**Product: pivoting wall mirror for bathrooms**

**Who and why**
- For households where people of different heights share one basin. A fixed mirror suits only some of them.
- An upright, framed mirror whose angle the user changes by hand.
- Sold in a decorative range beside chrome taps and towel rails, and must match them. Soft outline, no sharp corners.

**Volume and price**
- 2,000 a year.
- Middle-priced: looks count, but costly tooling must earn its place.

**Size and mass**
- Visible glass at least 400 mm wide and 650 mm high.
- Whole product within 700 mm wide and 850 mm high.
- No more than 110 mm out from the wall when upright.
- No more than 8 kg.

**Use**
- Tilts at least 10 degrees each way from upright.
- Moves with a push of 2 to 8 N at the top or bottom edge, and stays where it is left.
- The user can reset the stiffness without tools.
- About five changes of angle a day for ten years, without the setting working loose.

**Loads and safety**
- The wall mounts carry 300 N downward without lasting bend.
- Someone may steady themselves on the frame: a 150 N outward pull at the top or bottom edge should leave no lasting bend.
- Broken glass stays in place.

**Environment**
- Steam, splashes and household cleaners. Not for use inside a shower.

**Wall**
- Masonry, plain or tiled, with plugs for 5 mm screws that hold 300 N each in pull.
- Must allow for holes drilled 1.5 mm out of place.
- No fixings visible from the front. Comes off for decorating with a hand tool.

**Maker**
- A general metalware firm with machining, sheet, tube, casting, joining and finishing, and outside suppliers for mouldings, pressings, extrusions, glass, rubber and standard hardware.

# The design

**Where the axis goes**

The angle has to hold by itself and still move with 8 N. My first thought is a hinge along the bottom edge with a friction stay. At angle a, friction must at least balance the weight's moment, and lifting the mirror then works against both. The push at the free edge comes to W sin a, whatever the height. I expect about 7 kg, so at 10 degrees that is 69 × 0.174 = 12 N, which is too much. With a level axis through the centre of mass, the weight drops out and friction alone sets the push. So the mirror hangs between two side brackets, pivoted at mid-height.

The frame's centre line is 739 mm high, so its lower rail swings on a 369.5 mm radius. For 10 degrees the axis must stand at least 369.5 × sin 10° + 8 = 72 mm from the wall. A 25 mm ball at the end of each bracket puts the upper limit at 110 − 12.5 = 97.5 mm. I take 82.5 mm. The ball then reaches 95 mm, and the frame meets the wall at 11.6 degrees. The wall is the only stop.

**A frame that can swallow its glass**

I could weld a closed ring, add a rebate behind it and hold the glass with clips. That means some 2.3 m of extra strip and welds to dress before polishing. A tube with a slot in its inner side holds the glass by itself, but a closed slotted ring can't be put round a pane. It has to be split. I split it at mid-height, where the pivots need a fitting anyway: two U-shaped halves, joined by a sleeve on each side.

The tube is 15.875 mm mild steel with a 1.5 mm wall. Brass would plate as well but has about half the stiffness. A 150 N pull at the middle of one edge, with the opposite edge against the wall, puts 75 N on each side rail. At the sleeve's mouth that gives 75 × 319.5 / 214 mm³ = 112 MPa in plain bending, against a yield of 235 MPa. A slotted tube is weak in twist, so this is not the whole story.

At 2,000 a year CNC tube bending suits the halves, with one 50 mm centre-line radius, about three diameters. The slot is cut after bending, because a slotted tube would open in the bend. Both halves are the same U. The lower one also has two 3 mm drains.

Each sleeve is S355 tube, 20 mm across and 100 mm long, its 2 mm wall bored out to 1.875 mm. With a 1.4 mm wall I estimate it at about its yield of 355 MPa under the 150 N pull, which leaves no margin. The stress falls at least in step with the thickness, so 1.875 mm brings it to 355 × 1.4 / 1.875 = 265 MPa at most, again for a central pull. The 16.25 mm bore slides over the plated frame tube, with 42 mm of overlap at each end. M3 screws from behind draw the tube against the sleeve's rear wall.

**The pack in the slot**

The glass is 4 mm thick, with a safety film on its back to hold the shards. Behind it lie 2 mm of closed-cell foam and a 0.4 mm galvanised steel back, and a rubber U-channel runs round all three. Free, they measure 4 + 2 + 0.4 + 2 × 1.2 = 8.8 mm, and the slot is 8 mm. The foam takes most of the squeeze and the scatter of the sheets. The slot's mouths flare to 9 mm so that the halves ride up onto the rubber.

The pack stands on two rubber blocks in the lower tube. The glass corner is 6.44 − √(3² + 2.95²) = 2.2 mm from the tube's bore. The steel back also balances the glass: 3.6 kg sits 0.8 mm in front of the axis and 1.1 kg sits 2.9 mm behind it, which nearly cancel.

**Friction that keeps its setting**

On each side a steel stud is brazed into the sleeve and passes through the ball. Nylon washers lie on both sides of the ball, and a knurled knob outside presses the stack together.

If the knob pressed straight on the washers, a few hundredths of a millimetre of wear would release the load. So three disc springs in series sit under the knob, pressed 0.4 mm of their 0.9 mm. If the nylon then loses 0.1 mm, about three quarters of the force remains. With one spring, set at 0.13 mm, only about a quarter would. I estimate 380 N as set.

Four rubbing faces at a mean radius of 4.74 mm and a friction coefficient of 0.2 give 4 × 0.2 × 380 × 4.74 = 1,440 N mm. That is 3.9 N at the edge. Coefficients of 0.12 and 0.28 give 2.3 and 5.5 N.

Tilting must not turn the knob. A keyed washer on two flats of the stud therefore lies between the outer nylon washer and the springs, so springs, knob and stud turn together. Its 0.04 mm of play still lets the springs nudge the knob a little, so a nylon pellet through the stud drags in the knob's thread.

Two brackets on a real wall are never quite in line. The plated journal is 6.06 mm in a 6.3 mm bore 7.5 mm long, which allows 0.24 / 7.5, or 1.8 degrees.

**Brackets with nothing to see**

Post and rosette in one piece would mean turning a 68 mm bar 95 mm long, most of it into chips. I split them. The post is turned from free-cutting brass bar. The rosette is a gravity die casting in brass, turned on both sides; 4,000 a year suits that kind of die. An M6 screw from inside the rosette joins the two.

Screws through the rosette would show. Instead, a steel plate with a 45-degree lug at each end goes on the wall. The rosette's undercut lip hooks over the upper lug and swings flat. A cone-point M5 screw from below then runs under the lower lug and wedges the rim to the wall. The plate's 9 mm holes, under large washers, let it shift 2 mm round a 4.8 mm screw.

I size each bracket for 150 N down, 300 N for the pair. The upper lug is pulled with 150 × 82.5 / 58 = 213 N, from lip to lower rim. It acts 21.5 mm above the plate's screw holes, and the sideways push of the 45-degree slope adds 2.3 mm of lever. Across the holes that gives 213 × 23.8 / 29.2 mm³ = 174 MPa, under the 235 MPa yield. That leaves out the set screw's own wedging force.

**Finish and bought parts**

Visible metal is polished and chrome plated. The steel ones among these pieces first get 10 µm of electroless nickel, which also reaches the hollows and threads. Brazing comes before plating. The glass, rubber channel, blocks, nylon washers, disc springs, screws and large washers are bought.

**Putting it together**

1. Braze the studs into the sleeves in a jig, then polish and plate.
2. Stack the glass, foam and back; stick on the channel and blocks.
3. Push on the sleeves, then slide in both halves over the soaped rubber. Tighten the frame screws with both studs in one fixture, so that they share an axis.
4. Screw the posts to the rosettes.
5. Press in the pellets, then fit washer, bracket, washer, keyed washer, springs and knob on each side.
6. On site, screw on and level the plates, hook on the mirror, and tighten the two set screws.

**Check against the brief**

- Visible glass: met, 460 mm between the sleeves and 723 mm high, against 400 × 650 mm.
- Overall size: met, 618 × 755 mm, and 95 mm deep when upright; 700 × 850 × 110 mm allowed.
- Mass: met, about 7 kg of the 8 kg.
- Tilt: met, 11.6 degrees each way for the 10 asked.
- Push of 2 to 8 N: 3.9 N calculated; to be tested. Firm wiping will move the mirror unless it is held. Left alone it stays: the pack is 1.13 × 2.94 − 3.60 × 0.76 = 0.6 kg mm out of balance, or 6 N mm against 1,440.
- Stiffness reset without tools: by the knobs, with about 34 N from each of two fingers; to be tested with wet hands.
- Ten years of use: to be tested, with the pellet's drag and the nylon's wear.
- 300 N on the mounts: 174 MPa in the plate, under its yield; to be tested. I estimate 270 N on each plug, of the 300 N it holds, so plain plasterboard plugs won't do. Hard-tightened set screws can load plate and plugs beyond this; their torque limit must be worked out first.
- 150 N pull on the frame: to be tested. I estimate the sleeves at 265 MPa at most, under their yield of 355 MPa. The frame tube's 112 MPa leaves out its twist, so the test must cover that too. At a corner, one side may take nearly the whole pull: up to 224 MPa in the tube, before twist, and 530 MPa in the sleeve, over its yield. The sleeves need a thicker wall or a longer overlap, unless a fuller sum shows less.
- Broken glass: film and channel are there to hold it; to be tested.
- Drilling error: met, 2 mm against 1.5 mm.
- Hidden fixings and removal: met; two set screws, reached from below.
- Steam and cleaners: to be tested. The frame is plated mild steel with only thin nickel inside, which is why it stays out of the shower.
- Matching the range: chrome plated, with rounded corners; a sample has still to be compared with the taps. The sleeves' ends are drawn square and must be rounded.
- Price: not costed.

design.py (build123d, millimetres) builds the pieces and their assembly, and ends with product, the parts list, where each made piece names the folder of its shop programs. Its other words: bodies: what moves as one, the first standing still; joins: how the copies of a body hold; joints: a tree, each at 0 in the pose drawn; holds_by: the pair that keeps a setting, or hand, or load; flexible: thin and springy; order: each copy with the way it comes from, and how far; show: about six seconds of the product at work; stands: false if it is held, hung or bolted down; mounted: what a wall, door or bench holds; comes_out: pulls right out; in_place: wound, tied or threaded where it sits; carries: the load of its use; yearly: how many are made in a year; spec: the ratings, loads, sizes and flows of such a product; turn: leaves its place by turning.

FILE: design.py
"""Tilting wall mirror: a slotted tube frame on two friction pivots."""
from math import asin, degrees, radians, sqrt, tan

from build123d import *


# Frame, on the centre line of its tube
SPAN_X, SPAN_Y, BEND_R = 480, 739, 50
TUBE_D = 15.875                       # 5/8 inch tube
WALL = 1.5
SLOT_W = 8                            # takes the glass pack
LEAD_L, LEAD_W = 10, 9                # the slot's mouths are flared, to ride up on the gasket
END_Y = 8                             # each half ends this far from the axis
SLEEVE_D, SLEEVE_L = 20, 100          # 20 x 2 tube, bored out to 16.25
SLEEVE_WALL = 1.875                   # slides over the raw, plated tube
SLEEVE_SLOT = 8.5                     # passes over the gasket
SET_BACK = (SLEEVE_D - TUBE_D) / 2 - SLEEVE_WALL   # the screws draw the tube onto the sleeve's rear wall
FRAME_SCREW_Y, FRAME_SCREW_D, FRAME_SCREW_HOLE = 35, 3, 3.4   # M3, from behind
TOOLING_Y, TOOLING_D = 25, 5.5        # holes to locate and hang the half by, under the sleeves
DRAIN_X, DRAIN_D = 150, 3             # let water out of the lower half

# Glass pack
GLASS_T, CUSHION_T, BACK_T = 4, 2, 0.4
CUSHION_SET = 1.5                     # the foam as squeezed: it takes up the scatter of the sheets
PACK_T = GLASS_T + CUSHION_SET + BACK_T
PACK_OVER = 3                         # its edge, beyond the tube's centre line
GASKET_BACK, GASKET_LAP, GASKET_LEG = 1.5, 10, 1.2   # 1 mm clear of the bore; the slot squeezes each leg by an eighth
WEEP_D = 4                            # through the gasket's back, over each drain
BLOCK_X, BLOCK_L, BLOCK_W, BLOCK_T = 110, 40, 5, 1.5   # the pack stands on two blocks, clear of the drains

# Post and rosette, from the wall
DEPTH, PIVOT_X = 95, 275
BALL_D, FOOT_D, FOOT_H, FOOT_ROUND, FOOT_COVE = 25, 26, 5, 2, 3.5
STEM_D, STEM_BLEND = 14, 5
AXIS_OUT = DEPTH - BALL_D / 2
ROSE_D, ROSE_H, RIM_H, RIM_ROUND = 68, 21, 12, 3
ROSE_COVES = ((30.5, 26, 15), (24.5, 19.5, 18))   # outer radius, inner radius, height reached
ROSE_TOP_R = 14.5
POST_L = AXIS_OUT - ROSE_H            # foot to ball centre
POST_TAP, POST_DRILL, POST_SCREW_HOLE = 14, 17, 6.6   # M6 in the foot
LIP_D, LIP_H, GROOVE_D, HOLLOW_H = 52, 3.5, 59, 9   # the skirt's lip is undercut at 45 degrees, for the plate's lug
CEILING_R, CROWN_R, CROWN_H, CROWN_ROUND = 24, 16, 16, 3   # cored hollow
SEAT_D, SEAT_H = 12, 17               # spot face for the post screw
SET_D, SET_L, SET_H, SET_TIP = 5, 14, 4, 0.5      # M5 set screw with a 90 degree point

# Pivot, along its axis, outward from the ball's centre
COLLAR_D = 12.7
SPIGOT_D, SPIGOT_HOLE, SPIGOT_L = 11, 11.1, 4     # the collar's shoulder seats on the sleeve; the gap takes the braze
THREAD_D, CORE_D, TIP_CHAMFER = 6, 5, 0.7         # M6, and the journal
BORE_D = 6.3                          # 0.24 over the plated journal: the brackets may be 1.8 degrees out of line
RECESS_D, INNER_SEAT, OUTER_SEAT = 13.5, -8.5, -1   # washers are sunk in the ball
NYLON_T, KEYED_T = 1.6, 1.5
SPRING_D, SPRING_BORE, SPRING_T, SPRING_FREE = 12.5, 6.2, 0.7, 1   # DIN 2093 A 12.5
SPRINGS, SPRING_SET = 3, 0.4          # in series, pressed so far in all: 380 N
SPRING_H = SPRING_FREE - SPRING_SET / SPRINGS
WASHER_D, KEY_L, KEY_W, KEY_ROUND = 12.7, 6.2, 4.5, 0.5   # the keyed washer and its broached hole
FLATS, FLAT_RUN_OUT = KEY_W - 0.06, 2             # across the stud's two flats, before the nickel
ENGAGE = 9                            # thread in the knob
KNOB_D, KNOB_L, NECK_D, KNURL_L, EDGE = 18, 17, 12, 8, 0.5
KNURL_TEETH, KNURL_DEEP, KNURL_SLANT = 36, 0.4, 30
KNOB_TAP, KNOB_DRILL = 12.5, 14.3
COLLAR_ROOT = (SPAN_X + SLEEVE_D) / 2 - PIVOT_X
STUD_ROOT = COLLAR_ROOT - SPIGOT_L
SHOULDER = INNER_SEAT - NYLON_T
FLAT_FROM = OUTER_SEAT + EDGE         # the keyed washer can follow as the nylon settles
KEYED_AT = OUTER_SEAT + NYLON_T
SPRING_AT = KEYED_AT + KEYED_T        # the thread ends here, so the keyed washer lies on plain flats
KNOB_AT = SPRING_AT + SPRINGS * SPRING_H
STUD_TIP = KNOB_AT + ENGAGE
PELLET_D, PELLET_HOLE, PELLET_L, PELLET_EDGE = 2.6, 2.5, 5.8, 0.4   # crest to crest; drags in the knob with 0.15 N m or more
PELLET_AT = STUD_TIP - 3

# Wall plate, alike at both ends
PLATE_L, PLATE_W, PLATE_H, PLATE_T = 49, 46, 30, 2.5   # over the lugs; its body
LUG_W, LUG_H, LUG_ANGLE, LUG_BEND_R, LUG_ROUND = 20, 6.5, 45, 2.5, 1   # they wedge the rosette to the wall
WALL_SCREW_X, WALL_HOLE = 14, 9       # 5 mm screws under large washers: 2 mm each way, to level and space the plates
WALL_WASHER_T = 1.2
LUG_RUN = 1 / tan(radians(LUG_ANGLE))
HEEL = PLATE_L / 2 - LUG_H * LUG_RUN  # where a lug's underside would meet the wall
HOOK_Y = sqrt(LIP_D ** 2 - LUG_W ** 2) / 2        # the lip lies on both edges of the upper lug
PLATE_UP = HOOK_Y - HEEL - LIP_H * LUG_RUN        # the plate's middle, above the rosette's
SET_AT = PLATE_UP - HEEL - (SET_H + SET_TIP / 2) * LUG_RUN   # the screw's point, under the lower lug

AXIS_Z = (SPAN_Y + TUBE_D) / 2
TILT = round(degrees(asin((AXIS_OUT - SET_BACK - TUBE_D / 2) / (SPAN_Y / 2))), 1)   # until the frame meets the wall
UP = (Align.CENTER, Align.CENTER, Align.MIN)
DOWN = (Align.CENTER, Align.CENTER, Align.MAX)


def outline(over, mode=Mode.ADD):
    """The frame's centre line, grown by `over` all round."""
    return RectangleRounded(SPAN_X + 2 * over, SPAN_Y + 2 * over, BEND_R + over, mode=mode)


def corners(sketch, *points):
    """The sketch's vertices at these points."""
    return [sketch.vertices().sort_by_distance(point)[0] for point in points]


def make_frame_half():
    x, y = SPAN_X / 2, SPAN_Y / 2
    with BuildPart() as half:
        with BuildLine() as path:
            FilletPolyline((x, END_Y), (x, y), (-x, y), (-x, END_Y), radius=BEND_R)
        with BuildSketch(Plane.XZ.offset(-END_Y)), Locations((x, 0)):
            Circle(TUBE_D / 2)
            Circle(TUBE_D / 2 - WALL, mode=Mode.SUBTRACT)
        sweep(path=path.line)
        chamfer(half.edges().group_by(Axis.Y)[0].group_by(SortBy.RADIUS)[-1], EDGE)   # leads into the sleeve
        with BuildSketch():
            outline(0)
        extrude(amount=SLOT_W / 2, both=True, mode=Mode.SUBTRACT)
        with BuildSketch(Plane.YZ):
            Polygon((END_Y, -LEAD_W / 2), (END_Y + LEAD_L, -SLOT_W / 2), (END_Y + LEAD_L, SLOT_W / 2), (END_Y, LEAD_W / 2), align=None)
        extrude(amount=x, both=True, mode=Mode.SUBTRACT)
        with Locations((x, FRAME_SCREW_Y), (-x, FRAME_SCREW_Y)):      # tapped M3, in the rear wall
            Cylinder(FRAME_SCREW_D / 2, TUBE_D, align=DOWN, mode=Mode.SUBTRACT)
        with Locations((x, TOOLING_Y), (-x, TOOLING_Y)):
            Hole(TOOLING_D / 2)
    return half.part


def make_lower_frame_half():
    with BuildPart() as half:
        add(make_frame_half())
        with BuildSketch(Plane.XZ.offset(-SPAN_Y / 2)), Locations((DRAIN_X, 0), (-DRAIN_X, 0)):
            Circle(DRAIN_D / 2)
        extrude(amount=-TUBE_D, mode=Mode.SUBTRACT)
    return half.part


def make_sleeve():
    with BuildPart() as sleeve:
        with BuildSketch(Plane.XZ):
            Circle(SLEEVE_D / 2)
            Circle(SLEEVE_D / 2 - SLEEVE_WALL, mode=Mode.SUBTRACT)
            Rectangle(SLEEVE_D, SLEEVE_SLOT, align=(Align.MAX, Align.CENTER), mode=Mode.SUBTRACT)
        extrude(amount=SLEEVE_L / 2, both=True)
        with BuildSketch(Plane.YZ):                                   # the stud's spigot is brazed in here
            Circle(SPIGOT_HOLE / 2)
        extrude(amount=SLEEVE_D, mode=Mode.SUBTRACT)
        with Locations((0, FRAME_SCREW_Y), (0, -FRAME_SCREW_Y)):
            Cylinder(FRAME_SCREW_HOLE / 2, SLEEVE_D, align=DOWN, mode=Mode.SUBTRACT)
    return sleeve.part


def make_pivot_stud():
    with BuildPart() as stud:
        with BuildSketch(Plane.XZ) as profile:
            Polygon((0, STUD_ROOT), (SPIGOT_D / 2, STUD_ROOT), (SPIGOT_D / 2, COLLAR_ROOT), (COLLAR_D / 2, COLLAR_ROOT),
                    (COLLAR_D / 2, SHOULDER), (THREAD_D / 2, SHOULDER), (THREAD_D / 2, STUD_TIP), (0, STUD_TIP), align=None)
            chamfer(corners(profile, (THREAD_D / 2, STUD_TIP)), TIP_CHAMFER)
        revolve()
        with BuildSketch(Plane.XZ):                                   # two flats drive the keyed washer
            with Locations((FLATS / 2, FLAT_FROM - FLAT_RUN_OUT)):
                RectangleRounded(THREAD_D, 2 * STUD_TIP, FLAT_RUN_OUT, align=(Align.MIN, Align.MIN))
            mirror(about=Plane.YZ)
            with Locations((0, PELLET_AT)):
                Circle(PELLET_HOLE / 2)
        extrude(amount=THREAD_D, both=True, mode=Mode.SUBTRACT)
    return stud.part


def make_lock_pellet():
    with BuildPart() as pellet:
        Cylinder(PELLET_D / 2, PELLET_L)
        chamfer(pellet.edges().filter_by(GeomType.CIRCLE), PELLET_EDGE)
    return pellet.part


def tapped_hole(plane, thread, drilled):
    """A blind M6 hole, ending in the drill's point."""
    with BuildPart(plane) as hole:
        Cylinder(THREAD_D / 2, thread, align=UP)
        Cylinder(CORE_D / 2, drilled, align=UP)
        with Locations((0, 0, drilled)):
            Cone(CORE_D / 2, 0, CORE_D / 2 / tan(radians(59)), align=UP)
    return hole.part


def make_post():
    with BuildPart() as post:
        with BuildSketch(Plane.XZ) as profile:
            with Locations((0, POST_L)):
                Circle(BALL_D / 2)
            Rectangle(STEM_D, POST_L, align=(Align.CENTER, Align.MIN))
            Rectangle(FOOT_D, FOOT_H, align=(Align.CENTER, Align.MIN))
            split(bisect_by=Plane.YZ)
            fillet(corners(profile, (STEM_D / 2, POST_L - BALL_D / 2)), STEM_BLEND)
            fillet(corners(profile, (STEM_D / 2, FOOT_H)), FOOT_COVE)
            fillet(corners(profile, (FOOT_D / 2, FOOT_H)), FOOT_ROUND)
        revolve()
        add(tapped_hole(Plane.XY, POST_TAP, POST_DRILL), mode=Mode.SUBTRACT)
        with Locations(Pos(0, 0, POST_L) * Rot(0, 90, 0)):
            Cylinder(BORE_D / 2, BALL_D, mode=Mode.SUBTRACT)
            with Locations((0, 0, OUTER_SEAT)):
                Cylinder(RECESS_D / 2, BALL_D, align=UP, mode=Mode.SUBTRACT)
            with Locations((0, 0, INNER_SEAT)):
                Cylinder(RECESS_D / 2, BALL_D, align=DOWN, mode=Mode.SUBTRACT)
    return post.part


def make_rosette():
    lip, groove = LIP_D / 2, GROOVE_D / 2
    with BuildPart() as rosette:
        with BuildSketch(Plane.XZ) as profile:
            with BuildLine():
                at = (ROSE_D / 2, RIM_H)
                Polyline((ROSE_TOP_R, ROSE_H), (0, ROSE_H), (0, CROWN_H), (CROWN_R, CROWN_H), (CEILING_R, HOLLOW_H),
                         (groove, HOLLOW_H), (groove, LIP_H + groove - lip), (lip, LIP_H), (lip, 0), (ROSE_D / 2, 0), at)
                for outer, inner, height in ROSE_COVES:
                    Line(at, (outer, at[1]))
                    TangentArc((outer, at[1]), (inner, height), tangent=(-1, 0))
                    at = (inner, height)
                TangentArc((ROSE_TOP_R, ROSE_H), at, tangent=(1, 0))
            make_face()
            fillet(corners(profile, (ROSE_D / 2, RIM_H)), RIM_ROUND)
            fillet(corners(profile, ROSE_COVES[0][1:]), 1)
            fillet(corners(profile, (CROWN_R, CROWN_H)), CROWN_ROUND)
        revolve()
        Cylinder(SEAT_D / 2, SEAT_H, align=UP, mode=Mode.SUBTRACT)
        Cylinder(POST_SCREW_HOLE / 2, ROSE_H, align=UP, mode=Mode.SUBTRACT)
        with BuildSketch(Plane.XZ.offset(lip - 1)), Locations((0, SET_H)):    # tapped M5, underneath
            Circle(SET_D / 2)
        extrude(amount=ROSE_D, mode=Mode.SUBTRACT)
    return rosette.part


def make_knob():
    head = KNOB_L - KNURL_L
    with BuildPart() as knob:
        with Locations((0, 0, head)):
            Cylinder(KNOB_D / 2, KNURL_L, align=UP)
        chamfer(knob.edges().filter_by(GeomType.CIRCLE), EDGE)
        for slant in (KNURL_SLANT, -KNURL_SLANT):                     # diamond knurl
            with Locations((0, 0, head + KNURL_L / 2)), PolarLocations(KNOB_D / 2, KNURL_TEETH), Locations(Rot(slant, 0, 0)):
                Box(KNURL_DEEP * sqrt(2), KNURL_DEEP * sqrt(2), KNOB_L, rotation=(0, 0, 45), mode=Mode.SUBTRACT)
        Cylinder(NECK_D / 2, head, align=UP)
        add(tapped_hole(Plane.XY, KNOB_TAP, KNOB_DRILL), mode=Mode.SUBTRACT)
    return knob.part


def make_keyed_washer():
    with BuildPart() as washer:
        with BuildSketch():
            Circle(WASHER_D / 2)
            RectangleRounded(KEY_W, KEY_L, KEY_ROUND, mode=Mode.SUBTRACT)
        extrude(amount=KEYED_T)
    return washer.part


def make_wall_plate():
    with BuildPart() as plate:
        with BuildSketch(Plane.YZ):
            with BuildLine():
                FilletPolyline((-PLATE_L / 2, LUG_H), (-HEEL, 0), (HEEL, 0), (PLATE_L / 2, LUG_H), radius=LUG_BEND_R + PLATE_T)
                offset(amount=PLATE_T, side=Side.LEFT)
            make_face()
        extrude(amount=LUG_W / 2, both=True)
        fillet(plate.edges().group_by(Axis.Z)[-2], LUG_ROUND)
        with BuildSketch():
            SlotOverall(PLATE_W, PLATE_H)
        extrude(amount=PLATE_T)
        with Locations((WALL_SCREW_X, 0), (-WALL_SCREW_X, 0)):
            Hole(WALL_HOLE / 2)
    return plate.part


def make_pane(thickness):
    with BuildPart() as pane:
        with BuildSketch():
            outline(PACK_OVER)
        extrude(amount=thickness)
    return pane.part


def make_glass():
    return make_pane(GLASS_T)


def make_cushion():
    """Drawn free; the frame squeezes it to CUSHION_SET."""
    return make_pane(CUSHION_T)


def make_back_panel():
    return make_pane(BACK_T)


def make_gasket():
    with BuildPart() as gasket:
        with BuildSketch():
            outline(PACK_OVER + GASKET_BACK)
        extrude(amount=PACK_T / 2 + GASKET_LEG, both=True)
        fillet(gasket.edges().filter_by(Axis.Z, reverse=True), GASKET_BACK)   # leads into the slot
        for over, thickness in ((PACK_OVER, PACK_T), (PACK_OVER - GASKET_LAP, TUBE_D)):
            with BuildSketch():
                outline(over)
            extrude(amount=thickness / 2, both=True, mode=Mode.SUBTRACT)
        with BuildSketch(Plane.XZ), Locations((DRAIN_X, 0), (-DRAIN_X, 0)):
            Circle(WEEP_D / 2)
        extrude(amount=SPAN_Y, mode=Mode.SUBTRACT)
    return gasket.part


def make_setting_block():
    with BuildPart() as block:
        Box(BLOCK_L, BLOCK_T, BLOCK_W, align=(Align.CENTER, Align.MAX, Align.CENTER))
    return block.part


def make_washer(bore, outside, thickness):
    with BuildPart() as washer:
        Cylinder(outside / 2, thickness, align=UP)
        Hole(bore / 2)
    return washer.part


def make_disc_spring():
    """Drawn free; the knob presses it down to SPRING_H."""
    with BuildPart() as spring:
        with BuildSketch(Plane.XZ), Locations((0, -SPRING_FREE / 2)):
            Polygon((SPRING_BORE / 2, SPRING_FREE - SPRING_T), (SPRING_D / 2, 0), (SPRING_D / 2, SPRING_T), (SPRING_BORE / 2, SPRING_FREE), align=None)
        revolve()
    return spring.part


def make_set_screw():
    with BuildPart() as screw:
        Cylinder(SET_D / 2, SET_L, align=DOWN)
        chamfer(screw.edges().sort_by(Axis.Z)[0], (SET_D - SET_TIP) / 2)
        with BuildSketch():
            RegularPolygon(SET_D / 4, 6, major_radius=False)
        extrude(amount=-3, mode=Mode.SUBTRACT)
    return screw.part


def make_screw(d, length, head_d, head_h, dome):
    with BuildPart() as screw:
        Cylinder(d / 2, length, align=DOWN)
        chamfer(screw.edges().sort_by(Axis.Z)[0], 0.12 * d)
        Cylinder(head_d / 2, head_h, align=UP)
        fillet(screw.edges().sort_by(Axis.Z)[-1], dome)
    return screw.part


if __name__ == "__main__":
    face = Pos(0, 0, AXIS_Z) * Rot(90, 0, 0)                          # the mirror's plane, z toward the room
    sides = [face, face * Rot(0, 0, 180)]                             # right, left
    frames = [side * Pos(0, 0, -SET_BACK) for side in sides]          # upper, lower
    pivots = [side * Pos(PIVOT_X, 0, 0) * Rot(0, 90, 0) for side in sides]
    mounts = [face * Pos(x, 0, -AXIS_OUT) for x in (PIVOT_X, -PIVOT_X)]
    fixings = [mount * Pos(x, PLATE_UP, PLATE_T) for mount in mounts for x in (WALL_SCREW_X, -WALL_SCREW_X)]
    knob = make_knob()
    assembly = Compound(children=[
        frames[0] * make_frame_half(),  # Frame half-1
        frames[1] * make_lower_frame_half(),  # Lower frame half-1
        *[side * Pos(SPAN_X / 2, 0, 0) * make_sleeve() for side in sides],  # Sleeve
        *[side * Pos(SPAN_X / 2, y, -SLEEVE_D / 2) * Rot(180, 0, 0) * make_screw(FRAME_SCREW_D, 4, 5.7, 1.65, 1.4)
          for side in sides for y in (FRAME_SCREW_Y, -FRAME_SCREW_Y)],  # Frame screw
        frames[0] * Pos(0, 0, PACK_T / 2 - GLASS_T) * make_glass(),  # Mirror glass-1
        frames[0] * Pos(0, 0, BACK_T - PACK_T / 2) * make_cushion(),  # Cushion-1
        frames[0] * Pos(0, 0, -PACK_T / 2) * make_back_panel(),  # Back panel-1
        frames[0] * make_gasket(),  # Edge gasket-1
        *[frames[0] * Pos(x, -SPAN_Y / 2 - PACK_OVER - GASKET_BACK, 0) * make_setting_block() for x in (BLOCK_X, -BLOCK_X)],  # Setting block
        *[pivot * make_pivot_stud() for pivot in pivots],  # Pivot stud
        *[pivot * Pos(0, 0, PELLET_AT) * Rot(90, 0, 0) * make_lock_pellet() for pivot in pivots],  # Lock pellet
        *[pivot * Pos(0, 0, z) * make_washer(6.4, 12, NYLON_T) for z in (SHOULDER, OUTER_SEAT) for pivot in pivots],  # Friction washer
        *[pivot * Pos(0, 0, KEYED_AT) * make_keyed_washer() for pivot in pivots],  # Keyed washer
        *[pivot * Pos(0, 0, SPRING_AT + (n + 0.5) * SPRING_H) * Rot(180 * n, 0, 0) * make_disc_spring()
          for n in range(SPRINGS) for pivot in pivots],  # Disc spring
        *[pivot * Pos(0, 0, KNOB_AT) * knob for pivot in pivots],  # Knob
        *[side * Pos(PIVOT_X, 0, -POST_L) * make_post() for side in sides],  # Post
        *[mount * make_rosette() for mount in mounts],  # Rosette
        *[mount * Pos(0, 0, SEAT_H) * Rot(180, 0, 0) * make_screw(THREAD_D, 16, 10.5, 3.3, 2.9) for mount in mounts],  # Post screw
        *[mount * Pos(0, SET_AT - SET_L, SET_H) * Rot(90, 0, 0) * make_set_screw() for mount in mounts],  # Set screw
        *[mount * Pos(0, PLATE_UP, 0) * make_wall_plate() for mount in mounts],  # Wall plate
        *[fixing * make_washer(5.3, 15, WALL_WASHER_T) for fixing in fixings],  # Wall washer
        *[fixing * Pos(0, 0, WALL_WASHER_T) * make_screw(4.8, 50, 9.1, 4, 2) for fixing in fixings],  # Wall screw
    ])


def copies(*names, count=2):
    return [f"{name}-{n + 1}" for name in names for n in range(count)]


def pivot_steps(n, way):
    """The pellet is pressed into the plated stud, then the pivot's pieces go on from outboard."""
    stack = [f"Friction washer-{n}", f"@bracket {n}", f"Friction washer-{n + 2}", f"Keyed washer-{n}",
             *[f"Disc spring-{n + 2 * k}" for k in range(SPRINGS)], f"Knob-{n}"]
    return [{"put": [f"Lock pellet-{n}"], "from": [0, 0, -way], "travel": 10},
            *[{"put": [piece], "from": [way, 0, 0], "travel": 60} for piece in stack]]


SIDES = ((1, 1), (2, -1))
STAINLESS = {"material": "stainless steel 304", "finish": "stainless steel"}
product = {
    "name": "Tilting wall mirror",
    "yearly": 2000,

    "pieces": {
        "Frame half": {"folder": "frame_half", "material": "mild steel S235", "finish": "chrome"},
        "Lower frame half": {"folder": "lower_frame_half", "material": "mild steel S235", "finish": "chrome"},
        "Sleeve": {"folder": "sleeve", "material": "structural steel S355", "finish": "chrome"},
        "Pivot stud": {"folder": "pivot_stud", "material": "structural steel S355", "finish": "chrome",
                       "threads": [{"male": True, "d": THREAD_D, "pitch": 1, "from": [0, 0, STUD_TIP], "to": [0, 0, SPRING_AT]}]},
        "Lock pellet": {"folder": "lock_pellet", "material": "PA6", "finish": "white plastic"},
        "Post": {"folder": "post", "material": "brass C360", "finish": "chrome"},
        "Rosette": {"folder": "rosette", "material": "brass CC754S", "finish": "chrome"},
        "Knob": {"folder": "knob", "material": "brass C360", "finish": "chrome",
                 "threads": [{"male": False, "d": THREAD_D, "pitch": 1, "from": [0, 0, 0], "to": [0, 0, KNOB_TAP]}]},
        "Keyed washer": {"folder": "keyed_washer", **STAINLESS},
        "Wall plate": {"folder": "wall_plate", "material": "mild steel S235", "finish": "zinc steel"},
        "Back panel": {"folder": "back_panel", "material": "galvanised steel DX51D", "finish": "zinc steel"},
        "Cushion": {"folder": "cushion", "material": "foam", "finish": "white foam"},      # closed-cell polyethylene: it takes up no water
        "Mirror glass": {"bought": "silvered mirror glass 4 mm with safety backing film, 486 x 745, ground edges", "material": "glass",
                         "finish": "chrome"},      # silvered on its back, not plated
        "Edge gasket": {"bought": "self-adhesive EPDM glazing U-channel for 6 mm panels, cut to length", "material": "rubber EPDM",
                        "finish": "black rubber"},      # bonded end to end at the top, its legs snipped at the corners, drawn as a ring
        "Setting block": {"bought": f"self-adhesive EPDM glazing packer {BLOCK_L} x {BLOCK_W} x {BLOCK_T}", "material": "rubber EPDM",
                          "finish": "black rubber"},
        "Friction washer": {"bought": "NYLON M6"},
        "Disc spring": {"bought": "disc spring DIN 2093 A 12.5 x 6.2 x 0.7, free height 1.0", "material": "stainless spring steel 301",
                        "finish": "stainless steel", "flexible": True},
        "Frame screw": {"bought": "ISO7380 M3x4", **STAINLESS},
        "Post screw": {"bought": "ISO7380 M6x16", **STAINLESS},
        "Set screw": {"bought": f"cone-point socket set screw DIN 914 M{SET_D}x{SET_L}", **STAINLESS,
                      "threads": [{"male": True, "d": SET_D, "pitch": 0.8, "from": [0, 0, 0], "to": [0, 0, -SET_L + SET_D / 2]}]},
        "Wall washer": {"bought": "large washer ISO 7093 M5, 5.3 x 15 x 1.2", "material": "mild steel S235", "finish": "zinc steel"},
        "Wall screw": {"bought": "TAPPING 4.8x50"},      # a pan-head screw in a plug that isn't drawn
    },
    "bodies": {
        "wall": copies("Wall plate", "Rosette", "Post"),
        "mirror": copies("Sleeve", "Pivot stud", "Lock pellet", "Keyed washer", "Setting block") + copies("Frame screw", count=4)
        + copies("Frame half", "Lower frame half", "Mirror glass", "Cushion", "Back panel", "Edge gasket", count=1)
        + copies("Disc spring", count=2 * SPRINGS)
        + copies("Friction washer", count=4),      # these float, and may slip on either face
        "knob 1": ["Knob-1"],
        "knob 2": ["Knob-2"],
    },
    "joins": [*[[f"Pivot stud-{n}", f"Sleeve-{n}", "solder"] for n in (1, 2)],      # silver-brazed by torch in a jig, not soft-soldered
              ["Edge gasket-1", "Mirror glass-1", "glue"], *[[block, "Edge gasket-1", "glue"] for block in copies("Setting block")],
              *[[f"Lock pellet-{n}", f"Pivot stud-{n}", "press"] for n in (1, 2)]],      # the knob then shuts it in
    "joints": [{"name": "tilt", "type": "hinge", "on": "wall", "moves": "mirror", "at": [0, 0, AXIS_Z], "axis": [1, 0, 0],
                "range": [-TILT, TILT],      # the wall, which is no piece, ends it both ways
                "holds_by": ["Friction washer-3", "Post-1"]},      # all four washers rub, pressed by both stacks of springs
               *[{"name": f"friction {n}", "type": "screw", "on": "mirror", "moves": f"knob {n}", "at": [0, 0, AXIS_Z], "axis": [-way, 0, 0],
                  "pitch": 1, "range": [-360 * ENGAGE, round(360 * SPRINGS * (SPRING_H - SPRING_T))],      # from off its thread to flat springs
                  "comes_out": True, "holds_by": [f"Lock pellet-{n}", f"Knob-{n}"]} for n, way in SIDES]],
    "order": [
        *[{"group": f"trunnion {n}", "steps": [
            {"put": [f"Sleeve-{n}"]}, {"put": [f"Pivot stud-{n}"], "from": [way, 0, 0], "travel": 10}]} for n, way in SIDES],
        *[{"group": f"bracket {n}", "steps": [
            {"put": [f"Rosette-{n}"]}, {"put": [f"Post-{n}"], "from": [0, -1, 0], "travel": 10},
            {"put": [f"Post screw-{n}"], "from": [0, 1, 0], "travel": 40}]} for n, way in SIDES],
        {"group": "hung mirror", "steps": [
            {"put": ["Mirror glass-1"]},
            {"put": ["Cushion-1"], "from": [0, 1, 0], "travel": 20},
            {"put": ["Back panel-1"], "from": [0, 1, 0], "travel": 20},
            {"put": ["Edge gasket-1"], "in_place": "wound"},
            {"put": copies("Setting block"), "from": [0, 0, -1], "travel": 10},
            *[{"put": [f"@trunnion {n}"], "from": [way, 0, 0], "travel": 30} for n, way in SIDES],
            {"put": ["Lower frame half-1"], "from": [0, 0, -1], "travel": AXIS_Z},      # over the soaped gasket, the pack pressed flat
            {"put": ["Frame half-1"], "from": [0, 0, 1], "travel": AXIS_Z},
            {"put": copies("Frame screw", count=4), "from": [0, 1, 0], "travel": 15},
            *[step for n, way in SIDES for step in pivot_steps(n, way)],
        ]},
        {"put": copies("Wall plate")},      # on site from here on
        {"put": copies("Wall washer", count=4), "from": [0, -1, 0], "travel": 10},
        {"put": copies("Wall screw", count=4), "from": [0, -1, 0], "travel": 60},
        {"put": ["@hung mirror"], "path": [[0, 0, 4], [0, -30, 0]],      # hooked over the upper lugs, then swung flat
         "turn": {"at": [0, AXIS_OUT - LIP_H, AXIS_Z + HOOK_Y], "axis": [-1, 0, 0], "angle": 11}},
        {"put": copies("Set screw"), "from": [0, 0, -1], "travel": 20},
    ],
    "show": [{"move": {"friction 1": -45, "friction 2": -45}, "seconds": 0.5},
             {"move": {"tilt": 11}, "seconds": 1.3}, {"move": {"tilt": -11}, "seconds": 2.4}, {"move": {"tilt": 0}, "seconds": 1.3},
             {"move": {"friction 1": 0, "friction 2": 0}, "seconds": 0.5}],
    "carries": [{"on": copies("Pivot stud"), "newtons": 300}],      # proof load of the mounts: four times the mirror's weight
    "spec": {"size": [2 * PIVOT_X + ROSE_D, None, 755], "grams": 7000,      # 95 deep, without the screws in the wall
             "loads": [{"on": "Knob-1", "newtons": 100, "way": [0, 0, -1]},      # a hand on a knob, and pulling or shoving the frame
                       {"on": "Sleeve-1", "newtons": 150, "way": [0, -1, 0]}, {"on": "Sleeve-2", "newtons": 150, "way": [1, 0, 0]}]},
    "stands": False,
    "mounted": copies("Wall plate") + copies("Wall screw", count=4),
}
